**Product:** a portable parts washer that sits on a bucket and feeds cleaning liquid to a hand brush.

**Who and why**
- Home mechanics and small workshops clean greasy bicycle, mower and engine parts. A floor-standing washer is too big and too dear for them.
- They already own the bucket, so we don't supply one.

**Must fit**
- 14 L buckets: mouth 292 to 306 mm, about 260 mm deep, floor at least 220 mm across.
- 230 V, 50 Hz supply, BS 1363 plug, used behind a 30 mA residual current device.

**Targets**
- At least 3 L/min at the brush, adjustable down to 1.5 L/min or less.
- Works from 5 L of liquid.
- Draws 20 W at most, in sessions of up to an hour.
- Largest piece fits a 400 x 400 x 150 mm carton.
- Mass 1.7 kg or less, without bucket and liquid.
- Carries 4.5 kg of parts, and withstands 20 N of scrubbing at the brush.
- Anything standing in the bucket stays put when the hose is tugged sideways with 10 N.
- Loose parts of 3 mm and up don't fall into the bucket.
- The user can clear grit from moving parts with household tools.

**Environment**
- Water-based cleaners only, up to 35 °C, carrying oil, grit and metal chips.
- Anything electrical that can reach the liquid meets IPX8.

**Business**
- 20,000 a year.
- Factory cost £14 or less, for a shelf price of £45.

**Who makes it**
- A plastics moulder with a hand-assembly bench.
- Its moulds can unscrew a threaded core only along the direction in which the mould opens.
- Bench work is done with soldering iron, pliers and screwdriver.

**Design reasoning**

**Lifting liquid out of an open bucket**

I start with the lift. With 90 mm of liquid in the bucket, the rim of a bowl on top is about 0.3 m above the surface. The rest of the head goes into hose and fittings. At 3 L/min a 6 mm bore runs at 1.8 m/s, a velocity head of 0.16 m. A 4 mm bore would need 0.8 m at each fitting, so I keep about 6 mm all the way to the bristles, with a 9 mm hose between.

The pump could sit dry under the bowl, away from the liquid. It would then have to prime itself. A 34 mm impeller at 3,000 rpm has a tip speed of 5.3 m/s and a shut-off head of v²/2g = 1.4 m, but in air that is under 2 mm of water. So the pump stands in the liquid. A 40 mm impeller would give more head, but shaft power rises with the fifth power of diameter, 2.3 times here. From my estimate of 6 W that makes about 14 W, which leaves only 6 W of the 20 W for losses, so I stay at 34 mm.

**Mains under liquid**

A 12 V motor would keep mains out of the bucket, but its power supply is a costly extra in a £14 product. I choose a mains synchronous motor with no electronics: a ferrite magnet, a U-shaped steel core and two coils in series. Each coil has 2,200 turns and sees 115 V, so the core runs at 115 / (4.44 x 50 x 2,200 x 9.5 x 28 x 10⁻⁶) = 0.89 T, well short of saturation.

A motor shaft through a lip seal would meet grit. Instead the magnet turns in a blind well moulded into the ABS V0 housing, and the field passes through its 1.1 mm wall. Magnet and pole are 2 mm apart. The rotor runs on a fixed 3 mm stainless shaft in two rubber bushes, with the liquid as lubricant. Such a motor has little starting torque and may start either way, so the impeller has straight radial vanes and the rotor turns freely for 210 degrees before a lug picks it up.

Epoxy fills the housing round the stator. It keeps liquid out and carries heat away for the hour-long session. At the open back, 3.2 mm of it covers the thermal cut-out, the rearmost live part. The core is earthed. The cord's sheath runs 30 mm into the resin with a crimped clamp on it, and the earth core is the longest, so it lets go last.

**Chips, flow and cleaning**

Liquid enters through six slots 1.2 mm wide, about 104 mm² in all. A dial turns two shutters over them through 80 degrees, and a rubber ring holds its setting. A valve on the brush would be handier, but it would put another seal under pressure. Closed, the dial leaves 2.8 mm² open. A collar on the impeller closes the well's mouth to 0.4 mm against chips.

For cleaning, the front housing prises off four hooks. Each is 10 mm long, 1.5 mm thick and bends 0.5 mm, a strain of 1.5 x 1.5 x 0.5 / 10² = 1.1%. The impeller cover then twists 20 degrees and lifts off, and the impeller draws the rotor out with it.

The outlet is a G1/2 port on top. It lies across the mould's opening direction, where this shop can't unscrew a core, so the port is cored plain, then drilled and tapped. The bench has no tools for that, so who does it is to be settled. The handle's G1/8 thread lies along the pull and is moulded. Four suction cups on a slide-on base hold the pump down. With the cups 55 x 36 mm apart, a 10 N tug at the connector's tip, 115 mm up, is worst diagonally: 10 x 115 x √(1/72² + 1/110²) = 19 N on one cup. At 21 mm across, that needs about 0.55 bar of suction.

**A bowl for a mouth I can't choose**

The skirt has to enter a 292 mm mouth, so it is 290 mm across. But 33 mm down, at its foot, a bucket tapering to a 220 mm floor is 292 - 72 x 33 / 260 = 283 mm across. The skirt jams there before the shoulder lands, so its foot has to narrow to about 282 mm. The shoulder above it is 300 mm across, and nine pads reach about 309 mm to bear on a 306 mm rim. With the bowl pushed to one side, the pads hold only up to about 300 mm. Curing that takes pads of about 161 mm radius. The wall flares at 9.4 degrees, so those would climb 66 mm before they merged into it, past the lip of the lowered front rim. A bowl that tilts can drop its load, so before release it needs a support that reaches past 161 mm radius whichever way it is pushed. Its shape is still to be worked out. Fixed to the bowl, it has to leave the three slots open from below, because pump and plug can't be threaded through them. As a loose ring on the bucket, it has to be stiff enough not to twist under the load.

Pressed steel would be stiff, but some 0.2 m² at 0.7 mm weighs 1.1 kg, too much of 1.7 kg. A thermoformed tray needs cheaper tools, but it can't have solid baffles 12 mm high. At 20,000 a year a single-cavity injection mould is worth it, in polypropylene 2.3 mm thick, which stands up to the cleaners.

The deck falls 3 degrees towards a front sump and drain. Four stepped wells hold small parts. A single 13 mm drain hole would pass an M6 nut, so each well's floor has a group of 2.5 mm holes: 37 in three of them, and a ring of 18 round the sprue in the middle one. Five baffles hold parts back from the sump. One loose strainer with 2.5 mm holes fits the drain or any of the wells. Three slots under the wall, 26 mm wide at the foot, let hose and cord over the bucket's rim.

**The brush**

The handle is a hollow ABS moulding. A ferrule, solvent-welded to its nose, holds nylon filaments set in epoxy round a central spout, so the resin can't block the liquid. A nickel-plated brass tail takes the hose, because its thin barbed wall also carries a small thread and a crimped clamp.

**Making and assembling it**

The other rigid plastic pieces are injection moulded too. On the front housing and the base plate, a window at each hook lets the mould form it without a slide. Core sheets are stamped, coils wound on glass-filled nylon bobbins, and bushes and cups moulded. The magnet is pressed, fired and ground, the shaft ground from rod, and the brass tail turned from hexagon bar. Hose, cord and plug, grommet, clamps, O-rings, washers, bristles, cut-out, terminal pins and earth screw are bought.

The stator is wired on the open bench, where iron and pliers reach every joint, then lowered into the housing and potted. The lid is bonded on before the resin gels. Then come rotor with shaft and one bush, cover with the other bush and its seal, base, front housing with dial, and connector. The brush is built separately: resin, bristles, handle, tail. The hose joins the two last.

**Against the brief**

- **Bucket fit:** missed as drawn. Below about 300 mm the skirt can jam in a tapering bucket. Above that, the bowl must be kept centred or it can tilt.
- **Supply and plug:** met, with a bought BS 1363 plug and cord. The rating label, blank in the model, has to call for the 30 mA residual current device.
- **Flow:** to be tested. I estimate 3.5 L/min open and 1 L/min or less closed.
- **5 L of liquid:** met. The pump's outlet face is 90 mm up, and a 14 L bucket of this depth holds about 4 L at that level, which leaves 1 L for what hose and bowl hold.
- **20 W:** to be tested. The rating is 16 W.
- **One-hour session, IPX8:** to be tested.
- **Oily cleaners at 35 °C:** not shown for the ABS pieces, which detergent and oil can crack under stress. They need a soak under load, and another plastic if they crack.
- **Carton:** met, 361 x 357 x 129 mm in 400 x 400 x 150 mm.
- **Mass:** met, 1.48 kg against 1.7 kg.
- **4.5 kg of parts:** to be tested. A flat 2.3 mm disc of this size, clamped at its edge and loaded at its centre, would sag about 12 mm. Wells, baffles and steps stiffen the deck, but I can't put a figure on it in a line.
- **20 N scrubbing:** a single stroke is met in the handle and ferrule, as ABS yields at about 40 MPa. They see about 6 MPa when the hand is on the swelling grip, and 14 MPa at the first step when it is on the tail. Fatigue at the sharp steps is still to be worked out. The weld between handle and ferrule and the bristles' hold in the resin are to be tested.
- **10 N tug:** to be tested on real bucket floors.
- **Small parts:** met at the drain with the strainer in it, and at the wells, where a 3 mm part can't pass the 2.5 mm holes. Holes that small will want brushing clear more often than big ones.
- **Clearing grit:** met. A flat screwdriver opens the front and no screws are involved.
- **Cost:** not costed against £14. Pieces, tools and labour have to be added up first. The motor without electronics, snapped joints and one-piece bowl serve it.

The model doesn't yet have the two changes the bowl needs before release: it still has the straight skirt, and only the nine pads to support the bowl. Other weak spots remain. Fine grit still reaches the rotor and has to be flushed out. The pump must not run dry, and the label has to say so. There is no switch, and no check valve, so the hose drains at each stop. The potted cord can't be replaced.

design.py (build123d, millimetres) builds the pieces and their assembly, and ends with product, the parts list, where each made piece names the folder of its shop programs. Its other words: bodies: what moves as one, the first standing still; joins: how the copies of a body hold; joints: a tree, each at 0 in the pose drawn; holds_by: the pair that keeps a setting, or hand, or load; flexible: thin and springy; stops: copies that meet at the end of a range; order: each copy with the way it comes from, and how far; show: about six seconds of the product at work; tube: a soft hose that may be pinched shut; in_place: wound, tied or threaded where it sits; carries: the load of its use; yearly: how many are made in a year; spec: the ratings, loads, sizes and flows of such a product; turn: leaves its place by turning; harnesses: wires and cables with their ends, holds and runs, cut to length. Part 1 of 2:

FILE: design.py
"""Bucket-top parts washer: bowl, submersible pump, hose and flow-through brush."""
from functools import cache
from math import cos, radians, sin, tan

from build123d import *


DRAFT = 0.6
LEAN = tan(radians(DRAFT))

# Bowl: the low side of the rim faces -y
WALL, FLARE = 2.3, tan(radians(9.4))
SHOULDER_R, SHOULDER_Z = 150, 33
SKIRT_R, SKIRT_T = 145, 1.7  # enters a 14 L bucket with a mouth of 292 to 306, on whose rim shoulder and pads rest
RIM_R, RIM_Z, ROLL_R, LIP_Z = 180.5, 129, 9.2, 116
RIM_DROP, RAMP = 26.5, (43, 65)  # the ramps' ends, in degrees from the front
RIM_HOLES, RIM_HOLE_D, RIM_HOLE_R = 18, 7, 171
DECK_Z, DECK_SLOPE, DECK_EDGE, FLOOR_FILLET = 50, 3, -63, 2
STEP_Y, STEP_Z, STEP_FILLET, SUMP_SLOPES = -68, 42, 4, (12, 2.2)
DRAIN_Y, DRAIN_Z, DRAIN_STEPS = -108, 36, [(21.5, 1.5), (20.5, 7), (19.5, 34)]  # radius, depth; the second step seats the strainer in use
WELLS, WELL_STEPS, WELL_FILLET = [(-79, 45), (79, 45), (0, 90)], [(22.5, 11.5), (20.5, 17), (16.5, 38)], 1
WELL_RINGS, WELL_PITCH, WELL_HOLE_D = 3, 4.1, 2.5  # the holes in a well's floor keep back parts of 3 mm
MIDDLE_Y = 7  # the strainer's well goes down to the sprue, and drains through the outer ring of holes only
BLOCK_ANGLES, BLOCK_NOSE, BLOCK_W, BLOCK_Z, BLOCK_MARK = (0, 90, 180), 121.5, 28, 68, 138
SLOT_W = 26  # takes the hose or the cord over the bucket's rim
PAD_ANGLES = [a for a in range(0, 360, 30) if a not in BLOCK_ANGLES]
PAD_R, PAD_ARC, PAD_Z, PAD_CORE_Z = 154.8, 12.5, 64, 45
RIBS, RIB_START = [(40, 133), (79, 12)], -38  # x, far end
BAFFLES, BAFFLE_Y, BAFFLE_PITCH, BAFFLE_L, BAFFLE_H = 5, -46, 66, 57, 12
MARK_Y = 45
STRAINER_R, STRAINER_H, STRAINER_Z = 20.1, 5.5, (2, 3.6)
STRAINER_RINGS, STRAINER_PITCH, STRAINER_HOLE_D = 4, 4.1, 2.5

# Pump: z runs forward along the rotor's axis from the seam, y is up
PUMP_W, PUMP_TOP, PUMP_BOTTOM, PUMP_R, CASE = 54, 47, -27, 7, 2.4
FRONT_Z, BACK_Z, LID_Z, LID_T, BULKHEAD_Z = 30, -49.5, -57, 2, 2
SPIGOT_Z, SPIGOT_T = -54, 1.25  # the housing's lip inside the lid
CREASE_Y, CREASE_Z = 22, 7.5  # where the sloping face leaves the front and meets the top
OUTLET_Z, OUTLET_TOP, OUTLET_R, BOSS_R, RISER_R = 7, 50, 12.3, 13.8, 4.5
G12_D, G12_PITCH, G12_DEPTH = 20.96, 1.814, 14.5  # G1/2 port and male
G12_DRILL, G12_HOLE = 19, 17.3  # the port lies across the mould's pull, so it is tapped and flushed afterwards
OUTLET_ROWS = [(OUTLET_TOP - G12_HOLE - 4, RISER_R + 2), (OUTLET_TOP - G12_HOLE, G12_DRILL / 2 + 1.7), (OUTLET_TOP - G12_DEPTH, OUTLET_R), (PUMP_TOP, OUTLET_R)]  # height and radius of the port's boss
SEAL_SEAT_D, SEAL_NECK_D, SEAL_SEAT_L = 21.6, 18, 3  # seat of the 17.78 x 2.27 O-ring
CHAMBER_R, CHAMBER_Z, CHAMBER_SEAT_R, CHAMBER_SEAT_Z, LEAD_IN = 18.85, 16, 19.85, 12.9, 0.9  # both O-ring seats have this lead-in
EAR_X, EAR_Z, TAB_W, TWIST = (20.9, 23.3), 21.5, 6, 20  # bayonet of the impeller cover
COVER_Z, COVER_T, EYE_R = 12, 1.8, 9.5
CATCH_R, CATCH_Z, CATCH_ANGLES = 23.9, 12.5, (50, 130, 230, 310)  # the front housing hooks under these tabs, which are too deep to enter the bayonet
GRIP_Y, GRIP_L, GRIP_H, GRIP_PITCH = -4, 24, 17, 5
RAIL_X, RAIL_Y, RAIL_WEB, RAIL_FOOT, RAIL_STOP_Z = 10, -30.7, 1.6, (3.6, 1.3), -35.2
DETENT_Z, DETENT_L, DETENT_H, TONGUE = -15.6, 4, 1.1, (21, 10)  # a sprung tooth of the base plate drops into a notch in the rail
RECESS_R, RECESS_Z, RECESS_T, SEAM_GAP = 24.5, 24, 2, 0.2  # the gap lets the front housing seat on the impeller cover
HUB_R, HUB_OUT, HUB_Z, HOOK_Z, SHUTTER_R = 6.6, 8, 27, 18.8, (9.25, 18.2)  # the hub ends 0.1 under the dial, which closes the stem's hole
PORTS, PORT_W, PORT_END, DIAL_TURN = [(10.5, -41), (13, -20), (15.5, 0)], 1.2, 43, 80  # radius and first angle of the intake's screening slots; the longest never quite shuts
DIAL_R, DIAL_Z, DIAL_T, SECTOR_R, SECTOR_ARC = 22, 29.5, 2.4, 16.8, 78
DIAL_EDGE_Z = DIAL_Z - DIAL_T + 0.35
DIAL_BARB_Z = HOOK_Z - 0.2  # the barbs' crests clear the hub's end, and their sloping faces hold the shutters on the ports
BASE_W, BASE_L, BASE_Z, BASE_Y, BASE_T, BASE_LIP = 73, 54, -12.5, -31.15, 2.2, 1.5
LUG_ZS, LUG_L, LUG_H, LUG_PLAY = (-4.7, -30.5), 9, 3.55, 0.2
CUP_PITCH, CUP_R, CUP_H, CUP_NECK_D = (55, 36), 10.5, 6.9, 5
LABEL, LABEL_R, LABEL_Z = (40, 27, 0.2), 1.5, -31.5
CORD_D, CORD_L, CORD_AT, CORD_HOLE_D = 6.6, 1885, (-17, -14), 9.6  # the free length of the 2 m cord, and its entry
CORD_END_Z, CORD_CLAMP_Z, CORD_GRIP = -22, -45, 6  # 30 of its sheath lie in the resin, where a clamp squeezes it to 6

# Motor and impeller: 3,000 rpm, 1.4 m of head at shut-off, 3.5 L/min at the brush and about 1 with the dial shut
WELL_R, WELL_T, WELL_Z, WELL_FLOOR = 8.9, 1.1, -41.8, 1.6
CORE_Z, CORE_L, LEG_X, LEG_W, POLE_R, POLE_Y, YOKE_Y = -24.5, 28, 12.1, 9.5, 10, -9, 32.7
STATOR_RIB_YS = (-5, 36)
BOBBIN_Y, BOBBIN_L, BOBBIN_T, BOBBIN_BORE = 10.7, 22, 1.1, (LEG_W + 0.2, CORE_L + 0.6)  # the bore takes a stack that is one sheet too high
FLANGE_BUILD, COIL_BUILD = 7, 6.4  # the flanges stand over the winding and its wrap of tape
VOLTS, AMPS, TURNS, WIRE_D = 230, 0.14, 2200, 0.18  # each coil has 23 layers of 97 turns, 4.7 deep in a window of 5.2; in series about 270 ohm and 3 H
PIN_D, PIN_L, PIN_X, PIN_YS, PIN_BOSS = 1, 8, 8.75, (-6, 6), 3.5  # the bobbin's terminals, which bite in with their knurls; the knurl is left plain
CUTOUT, CUTOUT_PITCH = (7, 15, 3.6), 4
EARTH_AT, EARTH_HOLE_D, EARTH_TAP_L, EARTH_ANGLE = (13, -5.5), 2.5, 9, 235  # the M3 earth screw sits in a pole's tip, where little flux runs
EARTH_SCREW_D, EARTH_SCREW_L, EARTH_WASHER_T, EARTH_RING_T = 3, 8, 0.4, 0.8  # the cord's ring terminal lies between washer and head
LEAD_D, CORD_CORE_D, SPLICE_AT, SPLICE_Z = 1.6, 2.4, (-3, -16), -30  # the leads are AWG22 for 300 V and 105 C
TAPE_X, TAPE_SLANT, NEUTRAL_Z = 11, 0.28, -15  # link and neutral core cross under the poles, on a pad of tape over the cut edges
POTTING_Z = -52  # 3 or more of resin over all that is live, and 2 under the housing's lip
SHAFT_D, SHAFT_BORE, SHAFT_ENDS, SHAFT_CHAMFER = 3, 3.2, (-45.2, 16), 0.4
BUSH_D, BUSH_L, BUSH_Z = 7, 5.5, -41.2  # leaves the rotor 1 mm of end float
MAGNET_D, MAGNET_BORE, SLEEVE_D, SLEEVE_T, SLEEVE_LAND = 16, 7, 12, 1.5, (-3, 11)  # the sleeve runs on this length of its bore, counted from the magnet's middle
DOG_Z, DOG_R, DOG_ARC = -6, (3.4, 4.9), 75
STEM_R, STEM_BARB, STEM_HOOK_Z, STEM_SLIT_Z = 2.7, 0.45, 9.2, -1  # the impeller snaps onto the sleeve's slit stem, so that both come out together
IMPELLER_D, VANES, VANE_Z = 34, 6, (3.4, 11.3)
COLLAR_GAP, COLLAR_Z = 0.4, 1  # a collar in the well's mouth keeps out chips that could wedge the magnet

# Hose and fittings
HOSE_D, HOSE_BORE, BARB_D, BARB_PITCH, BARBS, BARB_BORE = 14, 9, 10.2, 5, 3, 6  # barbs for 9 mm hose
BARB_L, CLAMP_AT = 20, 8
NUT_AF, NUT_H, CONNECTOR_L = 26, 5.2, 13
TAIL_AF, TAIL_H, TAIL_L, TAIL_CHAMFER = 11.112, 5, 8, 0.55  # 7/16 inch bar
TAIL_RELIEF, TAIL_SEAT_R = (4, 2), 5.2  # radius and width of the relief, where an 8 x 1.5 O-ring seals in the handle's plain mouth
TAIL_CORNER = TAIL_AF / 2 / cos(radians(30))
G18_D, G18_PITCH, G18_DEPTH = 9.73, 0.907, TAIL_L + 1.2  # G1/8 port and male

# Brush: z runs from the handle's tail to the bristles' tips
HANDLE_STEPS, HANDLE_L, HANDLE_R = (18.5, 37), 125, 12.8
NOSE_R, NOSE_L, SOCKET_L = 11, 12, 12.3  # the ferrule is solvent-welded onto the handle's tapered nose
FERRULE_L, FERRULE_RIBS, WEB_Z, KNOT_R, SPOUT_R = 35, 56, 14.2, 11.4, 4.2
RESIN_H = 2  # the dose as poured; it rises about 9 between the roots, half way up the spout
BAND_Z, SPOUT_Z = FERRULE_L - 1.5, FERRULE_L - 3
BRUSH_L, TIP_R = 214, 13.7


def turned(points):
    """A closed (r, z) outline revolved about z."""
    with BuildPart() as body:
        with BuildSketch(Plane.XZ):
            Polygon(*points, align=None)
        revolve(axis=Axis.Z)
    return body.part


def frustum(r0, z0, r1, z1):
    return turned([(0, z0), (r0, z0), (r1, z1), (0, z1)])


def polar(r, angle):
    return r * cos(radians(angle)), r * sin(radians(angle))


def sector(r0, r1, a0, a1, z0, z1, taper=0):
    """Part of a ring, from z0 to z1; taper draws it in toward z1."""
    with BuildPart() as body:
        with BuildSketch(Plane.XY.offset(z0)):
            Polygon((0, 0), polar(2 * r1, a0), polar(2 * r1, a1), align=None)
            Circle(r1, mode=Mode.INTERSECT)
            Circle(r0, mode=Mode.SUBTRACT)
        extrude(amount=z1 - z0, taper=taper)
    return body.part


def stack_of(rows):
    """A ruled loft through rectangles (z, x0, x1, y0, y1)."""
    with BuildPart() as body:
        for z, x0, x1, y0, y1 in rows:
            with BuildSketch(Plane.XY.offset(z)), Locations(((x0 + x1) / 2, (y0 + y1) / 2)):
                Rectangle(x1 - x0, y1 - y0)
        loft(ruled=True)
    return body.part


def ring(shape, angles):
    return [Rot(0, 0, a) * shape for a in angles]


# ---------------------------------------------------------------- bowl

def wall_r(z):
    return SHOULDER_R + (z - SHOULDER_Z) * FLARE


def deck_z(y):
    return DECK_Z + y * tan(radians(DECK_SLOPE))


def rim_drop(angle):
    t = min(max((RAMP[1] - abs(angle)) / (RAMP[1] - RAMP[0]), 0), 1)
    return RIM_DROP * t * t * (3 - 2 * t)


def round_rim(section):
    """A section in the XZ plane, carried round the rim and down both ramps."""
    def at(a):
        return Rot(0, 0, a - 90) * Pos(-rim_drop(a) * FLARE, 0, -rim_drop(a)) * section
    ramp = [RAMP[0] + (RAMP[1] - RAMP[0]) * k / 8 for k in range(9)]
    with BuildPart() as band:
        revolve(at(RAMP[1]), Axis.Z, 360 - 2 * RAMP[1])
        revolve(at(-RAMP[0]), Axis.Z, 2 * RAMP[0])
        for side in (1, -1):
            loft([at(side * a) for a in ramp])
    return band.part


def rim_band(r0, r1, z0, z1):
    with BuildSketch(Plane.XZ) as section:
        Polygon((r0, z0), (r1, z0), (r1, z1), (r0, z1), align=None)
    return round_rim(section.sketch.face())


def ground(sunk):
    """All that lies under the deck and the sump, lowered by sunk."""
    far = RIM_R + 10
    with BuildPart() as body:
        with BuildSketch(Plane.YZ) as side:
            Polygon((-far, -20), (far, -20), (far, deck_z(far)), (DECK_EDGE + sunk / 2, deck_z(DECK_EDGE + sunk / 2)), (STEP_Y + sunk / 2, STEP_Z),
                    (-far, STEP_Z - (far + STEP_Y) * tan(radians(SUMP_SLOPES[0]))), align=None)
            fillet(side.vertices().filter_by_position(Axis.X, STEP_Y, 0), STEP_FILLET)
        extrude(amount=far, both=True)
        rise = (far - DRAIN_STEPS[0][0]) * tan(radians(SUMP_SLOPES[1]))
        add(Pos(0, DRAIN_Y) * Rot(0, 0, 90) * turned([(0, -10), (far, -10), (far, DRAIN_Z + rise), (15, DRAIN_Z - 0.25), (0, DRAIN_Z - 0.25)]))
    return Pos(0, 0, -sunk) * body.part


def stepped(steps, top, grow=0):
    """A drafted well that narrows in steps (radius, depth) below top; grow gives its outside."""
    points, above = [], top + 5
    for r, depth in steps:
        floor = top - depth - grow
        points += [(r + grow, above), (r + grow - (above - floor) * 2 * LEAN, floor)]
        above = floor
    return turned([(0, top + 5), *points, (0, above)])


def wells(grow=0):
    middle = [*WELL_STEPS[:-1], (WELL_STEPS[-1][0], deck_z(MIDDLE_Y) - WALL)]
    return [Pos(0, MIDDLE_Y) * stepped(middle, deck_z(MIDDLE_Y), grow), *(Pos(x, y) * stepped(WELL_STEPS, deck_z(y), grow) for x, y in WELLS)]


def u_prism(width, nose, z0, z1, taper):
    """The round-nosed outline of a block or slot, running out through the wall along +x."""
    with BuildPart() as body:
        with BuildSketch(Plane.XY.offset(z0)), Locations((nose + 30, 0)):
            RectangleRounded(60, width, width / 2 - 4)
        extrude(amount=z1 - z0, taper=taper)
    return body.part


def deck_plane(x, y):
    return Pos(x, y, deck_z(y)) * Rot(DECK_SLOPE, 0, 0)


def rib(length):
    with BuildPart() as body:
        with Locations((0, 0, -1.4)):
            Cylinder(3.3, length, rotation=(90, 0, 0))
        fillet(body.edges().filter_by(GeomType.CIRCLE), 3)
    return body.part


@cache
def basin():
    """The room inside the bowl."""
    with BuildPart() as block:
        add(u_prism(BLOCK_W + 4.5, BLOCK_NOSE - 2.25, BLOCK_Z - 22, BLOCK_Z, 6))
        fillet(block.edges().group_by(Axis.Z)[-1], 1.5)
    with BuildPart() as baffle:
        with BuildSketch(Plane.YZ):
            Polygon((-1.2, -1), (1.2, -1), (0.9, BAFFLE_H), (-0.9, BAFFLE_H), align=None)
        extrude(amount=BAFFLE_L, both=True)
        with BuildSketch(Plane.XZ.offset(-3)) as side:
            Trapezoid(BAFFLE_L + 0.4, BAFFLE_H + 1, 82, align=(Align.CENTER, Align.MIN))
            fillet(side.vertices().group_by(Axis.Y)[-1], 5)
        add(Pos(0, 0, -1.1) * extrude(amount=6, mode=Mode.PRIVATE), mode=Mode.INTERSECT)
    with BuildPart() as room:
        add(frustum(wall_r(25) - WALL, 25, wall_r(RIM_Z + 5) - WALL, RIM_Z + 5))
        add(ground(0), mode=Mode.SUBTRACT)
        wall = room.faces().filter_by(GeomType.CONE).sort_by(SortBy.AREA)[-1]
        fillet(wall.edges().filter_by(lambda edge: edge.bounding_box().max.Z < BLOCK_Z), FLOOR_FILLET)
        add(ring(block.part, BLOCK_ANGLES), mode=Mode.SUBTRACT)
        add(wells())
        deck = room.faces().filter_by(GeomType.PLANE).filter_by(lambda face: face.center().Z < BLOCK_Z).sort_by(SortBy.AREA)[-1]
        fillet([edge for mouth in deck.inner_wires() for edge in mouth.edges()], WELL_FILLET)
        with Locations((0, BAFFLE_Y, deck_z(BAFFLE_Y))), GridLocations(BAFFLE_PITCH, 0, BAFFLES, 1):
            add(baffle.part, mode=Mode.SUBTRACT)
        for x, end in RIBS:
            add([deck_plane(side * x, (end + RIB_START) / 2) * rib(end - RIB_START) for side in (1, -1)], mode=Mode.SUBTRACT)
        mark = turned([(7.5, -0.5), (8.5, -0.5), (8.5, 0.3), (7.5, 0.3)])
        add(ring(Pos(BLOCK_MARK - 1, 0, BLOCK_Z) * mark, BLOCK_ANGLES), mode=Mode.SUBTRACT)
        add(deck_plane(0, MARK_Y) * turned([(8.3, -0.5), (11, -0.5), (10.4, 0.3), (8.9, 0.3)]), mode=Mode.SUBTRACT)
        cross = stack_of([(0, -25, 25, -1.15, 1.15), (DRAIN_Z - 10, -25, 25, -0.7, 0.7)])
        add(Pos(0, DRAIN_Y) * (stepped(DRAIN_STEPS, DRAIN_Z) - ring(cross, (0, 90))))
    return room.part


def underside():
    """The room under the floor, with the groove and pockets that keep the wall and the pads thin."""
    inside, top = SKIRT_R - SKIRT_T, BLOCK_Z
    with BuildPart() as room:
        add(frustum(inside, -1, inside - top * LEAN, top))
        add(turned([(SKIRT_R + (SHOULDER_Z - 1) * LEAN, SHOULDER_Z - 1), (SHOULDER_R - 1.2, SHOULDER_Z - 1), (SHOULDER_R - 1.6, top), (SKIRT_R + top * LEAN, top)]))
        add(ring(sector(SKIRT_R + 1, PAD_R - 2.1, 0.8 - PAD_ARC / 2, PAD_ARC / 2 - 0.8, SHOULDER_Z - 1, top, 0.6), PAD_ANGLES))
        behind_pads = turned([(wall_r(SHOULDER_Z) - 0.4, SHOULDER_Z), (PAD_R, SHOULDER_Z), (PAD_R, PAD_CORE_Z), (wall_r(PAD_CORE_Z) - 0.4, PAD_CORE_Z)])  # beside the sump the pockets rise past the floor
        add(ground(WALL) + behind_pads, mode=Mode.INTERSECT)
        add(ring(u_prism(SLOT_W + 3, BLOCK_NOSE - 0.5, -2, top, -0.6), BLOCK_ANGLES), mode=Mode.SUBTRACT)
        add(wells(WALL), mode=Mode.SUBTRACT)
        drain = stepped(DRAIN_STEPS, DRAIN_Z, WALL) & frustum(30, DRAIN_Z - DRAIN_STEPS[-1][1], 30, top)
        add(Pos(0, DRAIN_Y) * drain, mode=Mode.SUBTRACT)
    return room.part


def bowl_holes():
    """The holes of the rim and of the wells' floors."""
    holes = []
    for k in range(RIM_HOLES):
        angle = k * 360 / RIM_HOLES - 180 + 360 / RIM_HOLES
        drop = rim_drop(angle)
        holes.append(Pos(*polar(RIM_HOLE_R - drop * FLARE, angle - 90), RIM_Z - drop) * frustum(RIM_HOLE_D / 2 - 0.1, -8, RIM_HOLE_D / 2 + 0.1, 4))
    drain, floor = frustum(WELL_HOLE_D / 2, -WALL - 1, WELL_HOLE_D / 2, 1), WELL_STEPS[-1][1]
    rings = [ring(Pos(k * WELL_PITCH, 0) * drain, [60 * j / k for j in range(6 * k)]) for k in range(1, WELL_RINGS + 1)]
    holes += [Pos(0, MIDDLE_Y, WALL) * hole for hole in rings[-1]]
    group = [drain, *(hole for holes_round in rings for hole in holes_round)]
    return holes + [Pos(x, y, deck_z(y) - floor) * hole for x, y in WELLS for hole in group]


@cache
def make_bowl():
    roll_z = RIM_Z - ROLL_R
    outer, inner = RIM_R - 0.2 - 2 * ROLL_R, wall_r(roll_z) + 0.5
    with BuildSketch(Plane.XZ) as roll:
        with BuildLine():
            ThreePointArc((outer, roll_z), (outer + ROLL_R, RIM_Z), (RIM_R - 0.2, roll_z))
            Polyline((RIM_R - 0.2, roll_z), (RIM_R, LIP_Z), (RIM_R - 2.1, LIP_Z), (RIM_R - 2.4, roll_z))
            RadiusArc((RIM_R - 2.4, roll_z), (inner, roll_z), -(RIM_R - 2.4 - inner) / 2 - 1e-3)
            Line((inner, roll_z), (outer, roll_z))
        make_face()
    with BuildPart() as bowl:
        add(turned([(0, 0), (SKIRT_R, 0), (SKIRT_R + SHOULDER_Z * LEAN, SHOULDER_Z), (SHOULDER_R, SHOULDER_Z), (wall_r(RIM_Z), RIM_Z), (0, RIM_Z)]))
        add(rim_band(SKIRT_R, RIM_R, roll_z + 1.5, RIM_Z + 40), mode=Mode.SUBTRACT)
        add(round_rim(roll.sketch.face()))
        add(ring(sector(SHOULDER_R - 1, PAD_R, -PAD_ARC / 2, PAD_ARC / 2, PAD_Z, SHOULDER_Z, 0.8), PAD_ANGLES))
        add(basin(), mode=Mode.SUBTRACT)
        add(underside(), mode=Mode.SUBTRACT)
        slot = u_prism(SLOT_W, BLOCK_NOSE + 1, -1, BLOCK_Z - WALL, 0.8)
        add(ring(slot, BLOCK_ANGLES), mode=Mode.SUBTRACT)
        add(bowl_holes(), mode=Mode.SUBTRACT)
    return bowl.part


@cache
def make_strainer():
    under, top = STRAINER_Z
    with BuildPart() as strainer:
        add(turned([(0, under), (STRAINER_R - 1.7, under), (STRAINER_R - 1.6, 0), (STRAINER_R, 0), (STRAINER_R - 0.1, STRAINER_H),
                    (STRAINER_R - 1.4, STRAINER_H), (STRAINER_R - 1.5, top), (0, top)]))
        with BuildSketch():
            Circle(STRAINER_HOLE_D / 2)
            for k in range(1, STRAINER_RINGS + 1):
                with PolarLocations(k * STRAINER_PITCH, 6 * k):
                    Circle(STRAINER_HOLE_D / 2)
        extrude(amount=STRAINER_H, mode=Mode.SUBTRACT)
    return strainer.part


# ---------------------------------------------------------------- pump

def case(inset, z0, z1, taper=DRAFT):
    """The pump's outline, inset at z0 and drawn in by taper toward z1."""
    with BuildPart() as body:
        for z, less in ((z0, inset), (z1, inset + abs(z1 - z0) * tan(radians(taper)))):
            with BuildSketch(Plane.XY.offset(z)), Locations((0, (PUMP_TOP + PUMP_BOTTOM) / 2)):
                RectangleRounded(PUMP_W - 2 * less, PUMP_TOP - PUMP_BOTTOM - 2 * less, PUMP_R - less)
        loft(ruled=True)
    return body.part


OUTLET = Pos(0, 0, OUTLET_Z) * Rot(-90, 0, 0)  # its z is the pump's y


def outlet_fairing(rows):
    """Round toward the front and drafted back to the seam, through rows (y, radius)."""
    with BuildPart() as body:
        for y, r in rows:
            with BuildSketch(Plane.XZ.offset(-y)):
                with BuildLine():
                    ThreePointArc((r, OUTLET_Z), (0, OUTLET_Z + r), (-r, OUTLET_Z))
                    Polyline((-r, OUTLET_Z), (-r - 0.15, 0), (r + 0.15, 0), (r, OUTLET_Z))
                make_face()
        loft(ruled=True)
    return body.part


def outlet_bore(cored=False):
    """The passage from the chamber to the port; cored gives it before it is drilled and tapped."""
    floor, mouth, r, seat = OUTLET_TOP - G12_HOLE, OUTLET_TOP - SEAL_SEAT_L, G12_DRILL / 2, SEAL_SEAT_D / 2
    port = [(r - 0.3, floor), (r - 0.1, mouth)] if cored else [(r, floor), (r, OUTLET_TOP - G12_DEPTH), (G12_D / 2, OUTLET_TOP - G12_DEPTH), (G12_D / 2, mouth)]
    return OUTLET * turned([(0, CHAMBER_R - 1.5), (RISER_R - 0.2, CHAMBER_R - 1.5), (RISER_R, floor - (r - RISER_R) * tan(radians(31))), *port,
                            (seat, mouth), (seat, OUTLET_TOP - LEAD_IN), (seat + 0.5, OUTLET_TOP), (0, OUTLET_TOP)])


def rail_notch():
    return stack_of([(z, RAIL_X - 0.5, PUMP_W, RAIL_Y - 1, RAIL_Y + 2.2) for z in (DETENT_Z - DETENT_L, DETENT_Z)])


def rail():
    """The right-hand L rail under the motor housing, with the base plate's stop at its end."""
    (foot_w, foot_h), root = RAIL_FOOT, PUMP_BOTTOM + 0.5
    with BuildPart() as body:
        for z in (0, BACK_Z):
            k = -z * LEAN
            with BuildSketch(Plane.XY.offset(z)), Locations((RAIL_X, 0)):
                Polygon((-k, root), (-k, RAIL_Y - k), (foot_w + k, RAIL_Y - k), (foot_w + k, RAIL_Y + foot_h + k), (RAIL_WEB + k, RAIL_Y + foot_h + k), (RAIL_WEB + k, root), align=None)
        loft(ruled=True)
        add(stack_of([(z, RAIL_X + 1, RAIL_X + foot_w + 0.2 + k, RAIL_Y + 0.5 - k, root) for z, k in ((RAIL_STOP_Z, 0), (BACK_Z, 0.15))]))
        add(rail_notch(), mode=Mode.SUBTRACT)
    return body.part


def ear_notch():
    return stack_of([(z, EAR_X[0] - 0.1, EAR_X[1] + 1, -TAB_W / 2, TAB_W / 2 + 2) for z in (CHAMBER_Z, CHAMBER_Z + COVER_T + 0.1)])


@cache
def motor_room():
    """The room that takes the stator and its resin."""
    pocket_z, front, side = BUSH_Z - BUSH_L - 1.2, CORE_Z + CORE_L / 2, LEG_X + LEG_W / 2 + 0.1
    with BuildPart() as room:
        add(case(CASE - 2 * LEAN, -2, SPIGOT_Z, -DRAFT))
        add(case(CASE + 2, 0, -2, -DRAFT))
        add(turned([(0, 0), (WELL_R + WELL_T, 0), (WELL_R + WELL_T - 0.5, WELL_Z - WELL_FLOOR), (BUSH_D / 2 + 1.3, WELL_Z - WELL_FLOOR), (BUSH_D / 2 + 1.2, pocket_z), (0, pocket_z)]), mode=Mode.SUBTRACT)
        add(OUTLET * turned([(0, OUTLET_ROWS[0][0]), *((r, y) for y, r in OUTLET_ROWS), (0, PUMP_TOP)]), mode=Mode.SUBTRACT)
        seat = stack_of([(0, LEG_X + 1, PUMP_W / 2, -0.8, 0.8), (front, LEG_X + 1.1, PUMP_W / 2, -0.7, 0.7)])
        seat += stack_of([(front, side, PUMP_W / 2, -0.7, 0.7), (front - 5, side + 0.1, PUMP_W / 2, -0.65, 0.65)])
        with Locations(*[(0, y) for y in STATOR_RIB_YS]):  # four stepped ribs carry poles and yoke, and keep the core square for the pour
            add(ring(seat, (0, 180)), mode=Mode.SUBTRACT)
    return room.part


@cache
def make_motor_housing(cored=False):
    with BuildPart() as grip:
        with BuildSketch(Plane.YZ.offset(PUMP_W / 2 + 1)), Locations((GRIP_Y, 0)):
            SlotOverall(2 * GRIP_L, GRIP_H, rotation=90)
        extrude(amount=-1.2)
        with BuildSketch(Plane.YZ.offset(PUMP_W / 2)):
            with Locations((GRIP_Y, -2.1 * GRIP_PITCH)), GridLocations(0, GRIP_PITCH, 1, 4):
                Rectangle(GRIP_H, GRIP_PITCH / 2)
            with Locations((GRIP_Y, 0)):
                SlotOverall(2 * GRIP_L - 2, GRIP_H - 2, rotation=90, mode=Mode.INTERSECT)
        extrude(amount=-0.9)
        split(bisect_by=Plane.XY, keep=Keep.BOTTOM)
    ear = stack_of([(z, CHAMBER_R, EAR_X[1] + k, -TAB_W - 1.5 - k, TAB_W / 2 + k) for z, k in ((BULKHEAD_Z, 0.17), (CHAMBER_Z, 0))])
    ear += stack_of([(z, EAR_X[0] + k, EAR_X[1] - k, k - TAB_W - 1.5, TAB_W / 2 - k) for z, k in ((CHAMBER_Z, 0), (EAR_Z, 0.07))])
    with BuildPart() as housing:
        add(case(0, 0, BACK_Z, -DRAFT))
        add(case(2.15, 0, BULKHEAD_Z, 1))
        add(case(BACK_Z * LEAN + CASE - SPIGOT_T, BACK_Z, SPIGOT_Z))
        add(frustum(CHAMBER_R + 2.45, BULKHEAD_Z, CHAMBER_R + 2.3, CHAMBER_Z))
        add(outlet_fairing([(CHAMBER_R, RISER_R + 2), *OUTLET_ROWS]))
        add(OUTLET * frustum(OUTLET_R, PUMP_TOP - 1, OUTLET_R, OUTLET_TOP))
        add(ring(ear - ear_notch(), (0, 180)))
        add([rail(), rail().mirror(Plane.YZ)])
        add([grip.part, grip.part.mirror(Plane.YZ)], mode=Mode.SUBTRACT)
        add(motor_room(), mode=Mode.SUBTRACT)
        add(turned([(0, CHAMBER_Z), (CHAMBER_SEAT_R + 0.35, CHAMBER_Z), (CHAMBER_SEAT_R, CHAMBER_Z - LEAD_IN), (CHAMBER_SEAT_R, CHAMBER_SEAT_Z), (CHAMBER_R, CHAMBER_SEAT_Z),
                    (CHAMBER_R - 0.2, BULKHEAD_Z), (WELL_R, BULKHEAD_Z), (WELL_R - 0.5, WELL_Z), (BUSH_D / 2, WELL_Z), (BUSH_D / 2 - 0.05, BUSH_Z - BUSH_L), (0, BUSH_Z - BUSH_L)]), mode=Mode.SUBTRACT)
        add(outlet_bore(cored), mode=Mode.SUBTRACT)
    return housing.part


@cache
def make_rear_lid():
    wide = BACK_Z * LEAN
    with BuildPart() as lid:
        add(case(wide, BACK_Z, LID_Z, 1))
        fillet(lid.edges().group_by(Axis.Z)[0], 2.5)
        add(case(wide + CASE - SPIGOT_T - 0.05, BACK_Z, SPIGOT_Z - 0.2), mode=Mode.SUBTRACT)  # takes the housing's lip
        add(case(wide + CASE, BACK_Z, LID_Z + LID_T, 1), mode=Mode.SUBTRACT)
        with Locations((*CORD_AT, LID_Z)):
            Cylinder(CORD_HOLE_D / 2, 5, mode=Mode.SUBTRACT)
    return lid.part


@cache
def make_grommet():
    bore, r = CORD_D / 2 - 0.15, CORD_HOLE_D / 2  # drawn free: it is tight on the cord, in the lid's hole and across its wall
    return turned([(bore, -3), (r + 1.3, -3), (r + 1.3, 0.15), (r + 0.35, 0.15), (r + 0.35, LID_T - 0.15), (r + 1.1, LID_T - 0.15), (r - 0.2, 4), (bore, 4)])


@cache
def make_cord_clamp():
    r = CORD_GRIP / 2  # crimped on the sheath and cast in the resin, it takes the cord's pull and twist
    with BuildPart() as clamp:
        with BuildSketch():
            Circle(r + 0.6)
            with Locations((r + 1.5, 0)):
                Rectangle(3, 2.5)
            Circle(r, mode=Mode.SUBTRACT)
        extrude(amount=2.5, both=True)
    return clamp.part


def front_body(inset):
    """The front housing's block with its sloping face, or the room inside it."""
    slope = Plane((0, CREASE_Y, FRONT_Z), x_dir=(1, 0, 0), z_dir=(0, FRONT_Z - CREASE_Z, PUMP_TOP - CREASE_Y))
    with BuildPart() as body:
        add(case(inset, SEAM_GAP, FRONT_Z - inset))
        split(bisect_by=slope.offset(-inset), keep=Keep.BOTTOM)
    return body.part


def outlet_notch():
    return outlet_fairing([(y, OUTLET_R + 0.2) for y in (CREASE_Y + 6, OUTLET_TOP)])


def snap_window():
    return stack_of([(z, CATCH_R - 1.8 - k, CATCH_R + 0.2, -TAB_W / 2 - 0.2 - k, TAB_W / 2 + 0.2 + k) for z, k in ((CATCH_Z - 0.5, 0), (RECESS_Z, 0.12))])


@cache
def make_front_housing():
    under, r, w = RECESS_Z - RECESS_T, CATCH_R, TAB_W / 2
    arm = stack_of([(CATCH_Z - 3, r + 0.3, r + 1.5, 0.15 - w, w - 0.15), (CATCH_Z - 0.5, r - 0.5, r + 1.53, 0.12 - w, w - 0.12),
                    (CATCH_Z + 0.1, r + 0.1, r + 1.54, 0.11 - w, w - 0.11), (under + 0.5, r + 0.2, r + 1.7, -w, w)])
    with BuildPart() as front:
        add(front_body(0))
        fillet(front.edges().filter_by(lambda e: e.bounding_box().min.Z > CREASE_Z - 1 and abs(e.center().X) + abs(e.center().Y - CREASE_Y) > 1), 0.8)
        add(OUTLET * frustum(BOSS_R + 0.1, CREASE_Y, BOSS_R, PUMP_TOP + 1) & case(0.05, OUTLET_Z, FRONT_Z))
        add(frustum(RECESS_R + 5, under - 2, RECESS_R + 2, FRONT_Z) & stack_of([(under - 2, -22, 22, CREASE_Y - 1, 40), (FRONT_Z, -22, 22, CREASE_Y - 1, 40)]))
        add(front_body(2) - frustum(RECESS_R + 1.6, under, RECESS_R + 1.9, FRONT_Z), mode=Mode.SUBTRACT)
        add(outlet_notch(), mode=Mode.SUBTRACT)
        add(frustum(RECESS_R - 0.1, RECESS_Z, RECESS_R, FRONT_Z), mode=Mode.SUBTRACT)
        add(turned([(0, HOOK_Z), (HUB_OUT - 0.02, HOOK_Z), (HUB_OUT + 0.02, under), (HUB_OUT + 0.02, RECESS_Z), (HUB_OUT - 0.02, HUB_Z), (0, HUB_Z)]))  # carries the dial and its friction ring
        add(turned([(17.7, CHAMBER_Z + COVER_T), (19.1, CHAMBER_Z + COVER_T), (19.2, under), (17.6, under)]))  # seats on the cover, so that the liquid must pass the ports
        add(ring(sector(13, SHUTTER_R[1], 135, 225 - DIAL_TURN, RECESS_Z, RECESS_Z + 2.5, 0.8), (0, 180)))  # the dial's stops
        for radius, start in PORTS:
            add(ring(sector(radius, radius + PORT_W, start, PORT_END, RECESS_Z, under, 1), (0, 180)), mode=Mode.SUBTRACT)
        add(turned([(0, HOOK_Z), (HUB_R + 0.03, HOOK_Z), (HUB_R, under), (HUB_R + 0.05, HUB_Z - 0.5), (HUB_R + 0.35, HUB_Z), (0, HUB_Z)]), mode=Mode.SUBTRACT)
        add(ring(snap_window() & frustum(30, under, 30, RECESS_Z), CATCH_ANGLES), mode=Mode.SUBTRACT)
        add(ring(arm, CATCH_ANGLES))
        add(stack_of([(z, -RAIL_X - 6, RAIL_X + 6, BASE_Y + 0.15, PUMP_BOTTOM + 1) for z in (SEAM_GAP, 2)]))  # keeps the base on its rails
    return front.part


@cache
def make_flow_dial():
    back, hook = DIAL_Z - DIAL_T, HOOK_Z
    with BuildPart() as pocket:
        with BuildSketch(Plane.XZ.rotated((0, 0, 90 - SECTOR_ARC / 2))):
            Polygon((0, DIAL_Z), (SECTOR_R - 0.1, DIAL_Z - 2.4), (SECTOR_R, DIAL_Z), align=None)
        revolve(axis=Axis.Z, revolution_arc=SECTOR_ARC)
    leg = turned([(HUB_R - 1.7, back), (HUB_R - 0.1, back), (HUB_R - 0.1, hook + 0.05), (HUB_R + 0.4, DIAL_BARB_Z), (HUB_R + 0.4, DIAL_BARB_Z - 0.4),
                  (HUB_R - 0.15, hook - 2), (HUB_R - 1, hook - 2), (HUB_R - 1.2, back - 0.5)])
    leg &= stack_of([(hook - 3, 0, 10, -1.9, 1.9), (back, 0, 10, -2.05, 2.05)])
    with BuildPart() as dial:
        add(turned([(0, back), (HUB_R + 2.4, back), (DIAL_R, DIAL_EDGE_Z), (DIAL_R, DIAL_Z), (0, DIAL_Z)]))
        fillet(dial.edges().filter_by(GeomType.CIRCLE).sort_by(Axis.Z)[-1], 0.8)
        add(ring(sector(*SHUTTER_R, 45, 135, back + 0.5, RECESS_Z, 0.6), (0, 180)))  # shutters: suction seats them on the ports, and they squeeze the friction ring
        add(ring(sector(SHUTTER_R[0] + 1.5, SHUTTER_R[1] - 1.3, 53, 127, RECESS_Z, RECESS_Z + 1.6, 1), (0, 180)), mode=Mode.SUBTRACT)  # cored out to a rim
        add(frustum(SHUTTER_R[0] + 0.5, RECESS_Z, SHUTTER_R[0] - 0.1, RECESS_Z + 0.6), mode=Mode.SUBTRACT)
        add(ring(leg, (0, 180)))
        add(ring(pocket.part, (0, 180)), mode=Mode.SUBTRACT)
    return dial.part


@cache
def make_impeller_cover():
    plug, top, hub, shoulder = CHAMBER_R - 0.2, CHAMBER_Z + COVER_T, BUSH_D / 2, CHAMBER_Z - LEAD_IN - 0.1
    catch = stack_of([(z, CATCH_R - 2.2 + k, CATCH_R - k, k - TAB_W / 2, TAB_W / 2 - k) for z, k in ((CATCH_Z, 0.04), (CHAMBER_Z, 0))])
    with BuildPart() as cover:
        add(turned([(EYE_R, COVER_Z), (plug - 0.02, COVER_Z), (plug + 0.02, shoulder), (CHAMBER_SEAT_R - 0.15, shoulder), (CHAMBER_SEAT_R - 0.15, CHAMBER_Z), (EAR_X[0] - 0.2, CHAMBER_Z),
                    (EAR_X[0] - 0.2, top), (plug - COVER_T, top), (plug - COVER_T - 0.1, COVER_Z + COVER_T), (EYE_R, COVER_Z + COVER_T)]))
        add(frustum(hub + 1.4, COVER_Z, hub + 1.3, COVER_Z + BUSH_L + 1.3))
        add(ring(stack_of([(COVER_Z, hub, plug - 1, -0.8, 0.8), (top - 1.5, hub, plug - 1, -0.7, 0.7)]), (90, 210, 330)))
        add(frustum(hub, COVER_Z, hub - 0.05, COVER_Z + BUSH_L), mode=Mode.SUBTRACT)
        with BuildSketch(Plane.XY.offset(CHAMBER_Z)):
            Rectangle(2 * EAR_X[1], TAB_W)
            for angle in CATCH_ANGLES[:2]:
                Rectangle(2 * CATCH_R, TAB_W, rotation=angle)
            Circle(plug, mode=Mode.SUBTRACT)
        extrude(amount=COVER_T)
        add(ring(catch, CATCH_ANGLES))
    return cover.part


@cache
def make_bush():
    r, bore = BUSH_D / 2, SHAFT_D / 2  # a bead outside grips the pocket, and one inside the shaft, which a cone leads in
    return turned([(0, BUSH_L), (r - 0.5, BUSH_L), (r, BUSH_L - 0.8), (r, 3.6), (r + 0.25, 3), (r + 0.25, 2.6), (r, 2), (r, 0),
                   (bore + 0.7, 0), (bore, 1), (bore, 1.5), (bore - 0.2, 2), (bore - 0.2, 2.4), (bore, 2.9), (bore, 4), (0, 4)])


@cache
def make_shaft():
    with BuildPart() as shaft:
        Cylinder(SHAFT_D / 2, SHAFT_ENDS[1] - SHAFT_ENDS[0], align=(Align.CENTER, Align.CENTER, Align.MIN))
        chamfer(shaft.edges().filter_by(GeomType.CIRCLE), SHAFT_CHAMFER)
    return shaft.part


@cache
def make_magnet(stock=0):
    with BuildPart() as magnet:
        Cylinder(MAGNET_D / 2 + stock, CORE_L + 2 * stock)
        Hole(MAGNET_BORE / 2)
        Box(MAGNET_BORE + 2, 2, 2 * CORE_L, mode=Mode.SUBTRACT)  # keys it to the sleeve
    return magnet.part


def stem_slit():
    return stack_of([(z - CORE_Z, -w, w, -4 - w, 4 + w) for z, w in ((STEM_SLIT_Z, 0.6), (VANE_Z[1], 0.75))])


@cache
def make_rotor_sleeve():
    bore, end = SHAFT_BORE / 2, CORE_L / 2 + SLEEVE_T
    top, hook, tip = DOG_Z - CORE_Z, STEM_HOOK_Z - CORE_Z, VANE_Z[1] - CORE_Z
    barbs = turned([(STEM_R - 0.3, hook), (STEM_R + STEM_BARB, hook), (STEM_R + STEM_BARB, hook + 0.4), (STEM_R - 0.1, tip), (STEM_R - 0.3, tip)])
    with BuildPart() as sleeve:
        add(turned([(bore + 0.12, -end), (SLEEVE_D / 2, -end), (SLEEVE_D / 2, end), (DOG_R[0] - 0.15, end), (DOG_R[0] - 0.2, top), (STEM_R, top), (STEM_R, hook),
                    (STEM_R - 0.05, tip), (bore + 0.23, tip), (bore, SLEEVE_LAND[1]), (bore, SLEEVE_LAND[0])]))
        add(barbs & stack_of([(z, -STEM_R - 1, STEM_R + 1, -1.5, 1.5) for z in (hook, tip)]))
        add([make_magnet(), stem_slit()], mode=Mode.SUBTRACT)
        add(sector(STEM_R, DOG_R[1], 0, DOG_ARC, end, top - 0.2))
    return sleeve.part


@cache
def make_impeller():
    rear, front, bore, collar = DOG_Z + 0.1, STEM_HOOK_Z - 0.2, STEM_R + 0.1, WELL_R - COLLAR_GAP
    with BuildPart() as impeller:
        add(turned([(bore + 0.35, rear), (DOG_R[1] + 0.05, rear), (DOG_R[1] + 0.15, COLLAR_Z), (collar, COLLAR_Z), (collar, VANE_Z[0]), (DOG_R[1], VANE_Z[0]), (bore + 1.2, front),
                    (bore, front), (bore, VANE_Z[0]), (bore + 0.1, rear + 0.5)]))
        add(sector(*DOG_R, DOG_ARC, 2 * DOG_ARC, rear - 2.8, rear))
        vane = stack_of([(VANE_Z[0], bore + 0.7, IMPELLER_D / 2, -0.7, 0.7), (VANE_Z[1], bore + 0.8, IMPELLER_D / 2 - 0.1, -0.6, 0.6)])
        add(ring(vane, range(0, 360, 360 // VANES)))
    return impeller.part

@cache
def make_stator_core(tapped=True):
    with BuildPart() as core:
        with BuildSketch() as sheet:
            with Locations((0, POLE_Y)):
                Rectangle(2 * LEG_X + LEG_W, YOKE_Y + LEG_W - POLE_Y, align=(Align.CENTER, Align.MIN))
                fillet(sheet.vertices().group_by(Axis.Y)[-1], 4)
                Rectangle(2 * LEG_X - LEG_W, YOKE_Y - POLE_Y, align=(Align.CENTER, Align.MIN), mode=Mode.SUBTRACT)
            Circle(POLE_R, mode=Mode.SUBTRACT)
            with Locations((0, EARTH_AT[1])), GridLocations(2 * EARTH_AT[0], 0, 2, 1):  # a pilot in each pole, so that the tapping jig takes the stack either way up
                Circle(EARTH_HOLE_D / 2, mode=Mode.SUBTRACT)
        extrude(amount=CORE_L / 2, both=True)
        add(ring(sector(POLE_R - 1, POLE_R + 0.5, 10, 50, -CORE_L, CORE_L), (0, 180)), mode=Mode.SUBTRACT)  # the step parks the magnet askew, so that it starts
        if tapped:
            with Locations((*EARTH_AT, -CORE_L / 2)):
                Hole(EARTH_SCREW_D / 2, EARTH_TAP_L)
    return core.part


def split_draft(half_y, z0, way):
    """A block of the bobbin's length less z0 at each end, drafted both ways from the split at x = 0."""
    rows = [(x, -half_y + k, half_y - k, z0 + k, BOBBIN_L - z0 - k) for x in (-LEG_X, 0, LEG_X) for k in [way * abs(x) * LEAN]]
    return Plane.YZ * stack_of(rows)


def coil_block(grow, drafted=True):
    """The core's leg, grown all round; z runs along the leg."""
    with BuildPart() as body:
        with BuildSketch():
            RectangleRounded(LEG_W + 2 * grow, BOBBIN_BORE[1] + 2 * grow, grow)
        extrude(amount=BOBBIN_L)
        add(split_draft(BOBBIN_BORE[1] / 2 + grow - 0.02 if drafted else CORE_L, 0, 1), mode=Mode.INTERSECT)
    return body.part


def winding_room(build):
    """What lies between the flanges, out to build."""
    return (coil_block(build, False) & split_draft(CORE_L, BOBBIN_T, -1)) - coil_block(BOBBIN_T + 0.1)


@cache
def make_coil():
    return winding_room(COIL_BUILD)


@cache
def make_bobbin():
    x, y = BOBBIN_BORE[0] / 2, BOBBIN_BORE[1] / 2
    with BuildPart() as bobbin:
        add(coil_block(FLANGE_BUILD))
        add(winding_room(FLANGE_BUILD + 1), mode=Mode.SUBTRACT)
        add(stack_of([(z, -x - k, x + k, -y - k, y + k) for z, k in ((0, 0.12), (BOBBIN_L / 2, 0), (BOBBIN_L, 0.12))]), mode=Mode.SUBTRACT)
        with Locations(*[(PIN_X, y) for y in PIN_YS]):
            add(frustum(1.5, -PIN_BOSS, 1.6, BOBBIN_T / 2))
            add(frustum(PIN_D / 2, -PIN_BOSS, PIN_D / 2, 0), mode=Mode.SUBTRACT)
        with Locations(*[(x + BOBBIN_T + 0.1, y / 2, 0) for y in PIN_YS]):  # slots lead the wire's ends out to the pins
            Box(FLANGE_BUILD, 1.2, 3 * BOBBIN_T, align=(Align.MIN, Align.CENTER, Align.CENTER), mode=Mode.SUBTRACT)
    return bobbin.part


@cache
def make_pin():
    return frustum(PIN_D / 2, -PIN_L, PIN_D / 2, 0)


COILS = [Pos(side * LEG_X, BOBBIN_Y, CORE_Z) * Rot(-90, 0, 0) * Rot(0, 0, 90 - 90 * side) for side in (-1, 1)]
PINS = [coil * Pos(PIN_X, y) for coil in COILS for y in PIN_YS]
CUTOUT_AT = Pos(-LEG_X, BOBBIN_Y + BOBBIN_L / 2, CORE_Z - BOBBIN_BORE[1] / 2 - COIL_BUILD - CUTOUT[2] / 2)  # flat on the winding, under its tape
CORD_CLAMP_AT = Pos(*CORD_AT, CORD_CLAMP_Z) * Rot(0, 0, -90)
EARTH = Pos(*EARTH_AT, CORE_Z - CORE_L / 2) * Rot(0, 0, EARTH_ANGLE) * Rot(180, 0, 0)  # z leaves the core's back, and the wire leaves along x
EARTH_RING = EARTH * Pos(0, 0, EARTH_WASHER_T)
EARTH_SCREW = EARTH_RING * Pos(0, 0, EARTH_RING_T)


@cache
def make_cutout():
    with BuildPart() as cutout:
        Box(*CUTOUT)
    return cutout.part


@cache
def make_earth_screw():
    r = EARTH_SCREW_D / 2
    with BuildPart() as screw:
        add(turned([(0, -EARTH_SCREW_L), (r - 0.35, -EARTH_SCREW_L), (r, 0.35 - EARTH_SCREW_L), (r, 0), (2.8, 0), (2.8, 1.1), (1.6, 2.4), (0, 2.4)]))
        with Locations((0, 0, 2.4)), PolarLocations(0, 2, angular_range=180):
            Box(2.8, 0.7, 3, mode=Mode.SUBTRACT)
    return screw.part


@cache
def make_earth_washer():
    return turned([(1.6, 0), (3, 0), (3, EARTH_WASHER_T), (1.6, EARTH_WASHER_T)])  # its teeth bite through the sheet's varnish, but are left plain


@cache
def make_potting():
    with BuildPart() as resin:  # it flows round the leads and their terminals, whose room is not cut out
        add(motor_room())
        split(bisect_by=Plane.XY.offset(POTTING_Z))
        add([place * (make_bobbin() + coil_block(COIL_BUILD, False)) for place in COILS], mode=Mode.SUBTRACT)  # the film between leg and bobbin is left out
        add([Pos(0, 0, CORE_Z) * make_stator_core(), CUTOUT_AT * make_cutout(), *(pin * make_pin() for pin in PINS)], mode=Mode.SUBTRACT)
        with Locations((0, YOKE_Y, CORE_Z)):
            Box(2 * LEG_X + LEG_W, 0.3, CORE_L, mode=Mode.SUBTRACT)  # the bobbins bear on the yoke
        add(Pos(*CORD_AT) * frustum(CORD_D / 2, SPIGOT_Z, CORD_D / 2, CORD_END_Z), mode=Mode.SUBTRACT)
        add([CORD_CLAMP_AT * make_cord_clamp(), EARTH * make_earth_washer(), EARTH_SCREW * make_earth_screw()], mode=Mode.SUBTRACT)
        add(EARTH * frustum(EARTH_SCREW_D / 2, -CORE_L, EARTH_SCREW_D / 2, 0), mode=Mode.SUBTRACT)  # the screw caps its hole, so air stays under it
    return resin.part


BASE = Pos(0, BASE_Y, BASE_Z) * Rot(-90, 0, 0)  # the base plate's z is up, from its top face


def lug_frames():
    """For each right-hand lug: the rail's growth there, with play, and the lug's ends."""
    return [(LUG_PLAY - (z - LUG_L / 2) * LEAN, BASE_Z - z - LUG_L / 2, BASE_Z - z + LUG_L / 2) for z in LUG_ZS]


def lug_windows():
    """The room under each lug's lip, down through the plate."""
    windows = []
    for k, y0, y1 in lug_frames():
        x0, x1, lip = RAIL_X + RAIL_WEB + k, RAIL_X + RAIL_FOOT[0] + k, RAIL_Y + RAIL_FOOT[1] + k - BASE_Y
        window = stack_of([(-BASE_T, x0 - 0.1, x1 + 0.08, y0 - 0.2, y1 + 0.2), (lip, x0 - 0.02, x1, y0 - 0.1, y1 + 0.1)])
        windows += [window, window.mirror(Plane.YZ)]
    return windows


@cache
def make_base_plate():
    tip, catch = RAIL_X + RAIL_FOOT[0], BASE_Z - DETENT_Z
    lugs = [stack_of([(h, RAIL_X + RAIL_WEB + k + e, RAIL_X + RAIL_FOOT[0] + 1.8 + k - e, y0 + e, y1 - e) for h, e in ((0, 0), (LUG_H, 0.05))]) for k, y0, y1 in lug_frames()]
    with BuildPart() as plate:
        with BuildSketch():
            RectangleRounded(BASE_W, BASE_L, 1.5)
        extrude(amount=-BASE_T - BASE_LIP, taper=-1)
        fillet(plate.edges().group_by(Axis.Z)[-1], 0.8)
        with BuildSketch(Plane.XY.offset(-BASE_T)):
            RectangleRounded(BASE_W - 3.6, BASE_L - 3.6, 0.5)
        extrude(amount=-2, mode=Mode.SUBTRACT)
        with GridLocations(*CUP_PITCH, 2, 2):
            Hole(CUP_NECK_D / 2)
        add(lugs + [lug.mirror(Plane.YZ) for lug in lugs])
        add(lug_windows(), mode=Mode.SUBTRACT)
        with BuildSketch(), Locations((tip, catch + DETENT_L / 2)):  # frees the detent's tongue
            with Locations((1.2, 0)):
                Rectangle(TONGUE[0] + 1.2, TONGUE[1] + 2.4, align=(Align.MAX, Align.CENTER))
            Rectangle(*TONGUE, align=(Align.MAX, Align.CENTER), mode=Mode.SUBTRACT)
        extrude(amount=-BASE_T, mode=Mode.SUBTRACT)
        with BuildSketch(Plane.YZ.offset(RAIL_X)), Locations((catch, 0)):  # its tooth: a steep face holds, a gentle one leads in
            Polygon((-0.2, 0), (0.6, DETENT_H), (1.4, DETENT_H), (DETENT_L - 0.4, 0), align=None)
        extrude(amount=RAIL_FOOT[0])
    return plate.part


@cache
def make_suction_cup():
    neck, top = CUP_NECK_D / 2, CUP_H + BASE_T
    with BuildPart() as cup:
        with BuildSketch(Plane.XZ):
            with BuildLine():
                Polyline((CUP_R - 1.2, 0), (CUP_R, 0), (CUP_R, 0.7))
                RadiusArc((CUP_R, 0.7), (4.5, 4.3), -18)
                Polyline((4.5, 4.3), (4.5, CUP_H), (neck, CUP_H), (neck, top), (3.7, top), (3.7, top + 0.5))
                RadiusArc((3.7, top + 0.5), (1, top + 2), -4.5)
                Polyline((1, top + 2), (0, top + 2), (0, 3.2), (1, 3.2))
                RadiusArc((1, 3.2), (CUP_R - 1.2, 0), 18)
            make_face()
        revolve(axis=Axis.Z)
    return cup.part


@cache
def make_label():
    with BuildPart() as label:
        with BuildSketch():
            RectangleRounded(*LABEL[:2], LABEL_R)
        extrude(amount=LABEL[2])
    return label.part


# ---------------------------------------------------------------- hose, fittings and brush

def barb_outline(z):
    """The (r, z) outline of a spigot for the hose, from its root at z to its tip."""
    root, first = HOSE_BORE / 2, z + BARB_L - BARBS * BARB_PITCH
    points = [(root, z)]
    for k in range(BARBS):
        points += [(root, first + k * BARB_PITCH), (BARB_D / 2, first + k * BARB_PITCH + 1)]
    return points + [(root - 0.1, z + BARB_L)]


def connector_bore():
    return turned([(0, -CONNECTOR_L), (7.3, -CONNECTOR_L), (7.1, 1.8), (BARB_BORE / 2 + 0.05, 3), (BARB_BORE / 2 - 0.15, NUT_H + BARB_L), (0, NUT_H + BARB_L)])


@cache
def make_connector():
    corner = NUT_AF / 2 / cos(radians(30)) - 0.4
    with BuildPart() as connector:
        add(turned([(0, -CONNECTOR_L), (G12_D / 2 - 1, -CONNECTOR_L), (G12_D / 2, 1 - CONNECTOR_L), (G12_D / 2, -SEAL_SEAT_L - 0.1), (SEAL_NECK_D / 2, -SEAL_SEAT_L),
                    (SEAL_NECK_D / 2, -0.04), (corner, 0.08), (corner, NUT_H - 1.1), (NUT_AF / 2 - 0.3, NUT_H - 0.3), *barb_outline(NUT_H), (0, NUT_H + BARB_L)]))
        with BuildSketch():
            RegularPolygon(NUT_AF / 2, 6, major_radius=False)
        extrude(amount=40, both=True, mode=Mode.INTERSECT)
        add(connector_bore(), mode=Mode.SUBTRACT)
    return connector.part


@cache
def make_hose_tail():
    root, width = TAIL_RELIEF
    with BuildPart() as tail:
        add(turned([(BARB_BORE / 2, -TAIL_L), (G18_D / 2 - TAIL_CHAMFER, -TAIL_L), (G18_D / 2, TAIL_CHAMFER - TAIL_L), (G18_D / 2, -width), (root, -width), (root, 0),
                    (TAIL_CORNER + 0.1, 0), (TAIL_CORNER + 0.1, TAIL_H - TAIL_CHAMFER), (TAIL_AF / 2, TAIL_H), *barb_outline(TAIL_H), (BARB_BORE / 2, TAIL_H + BARB_L)]))
        with BuildSketch():
            RegularPolygon(TAIL_AF / 2, 6, major_radius=False)
        extrude(amount=40, both=True, mode=Mode.INTERSECT)
    return tail.part
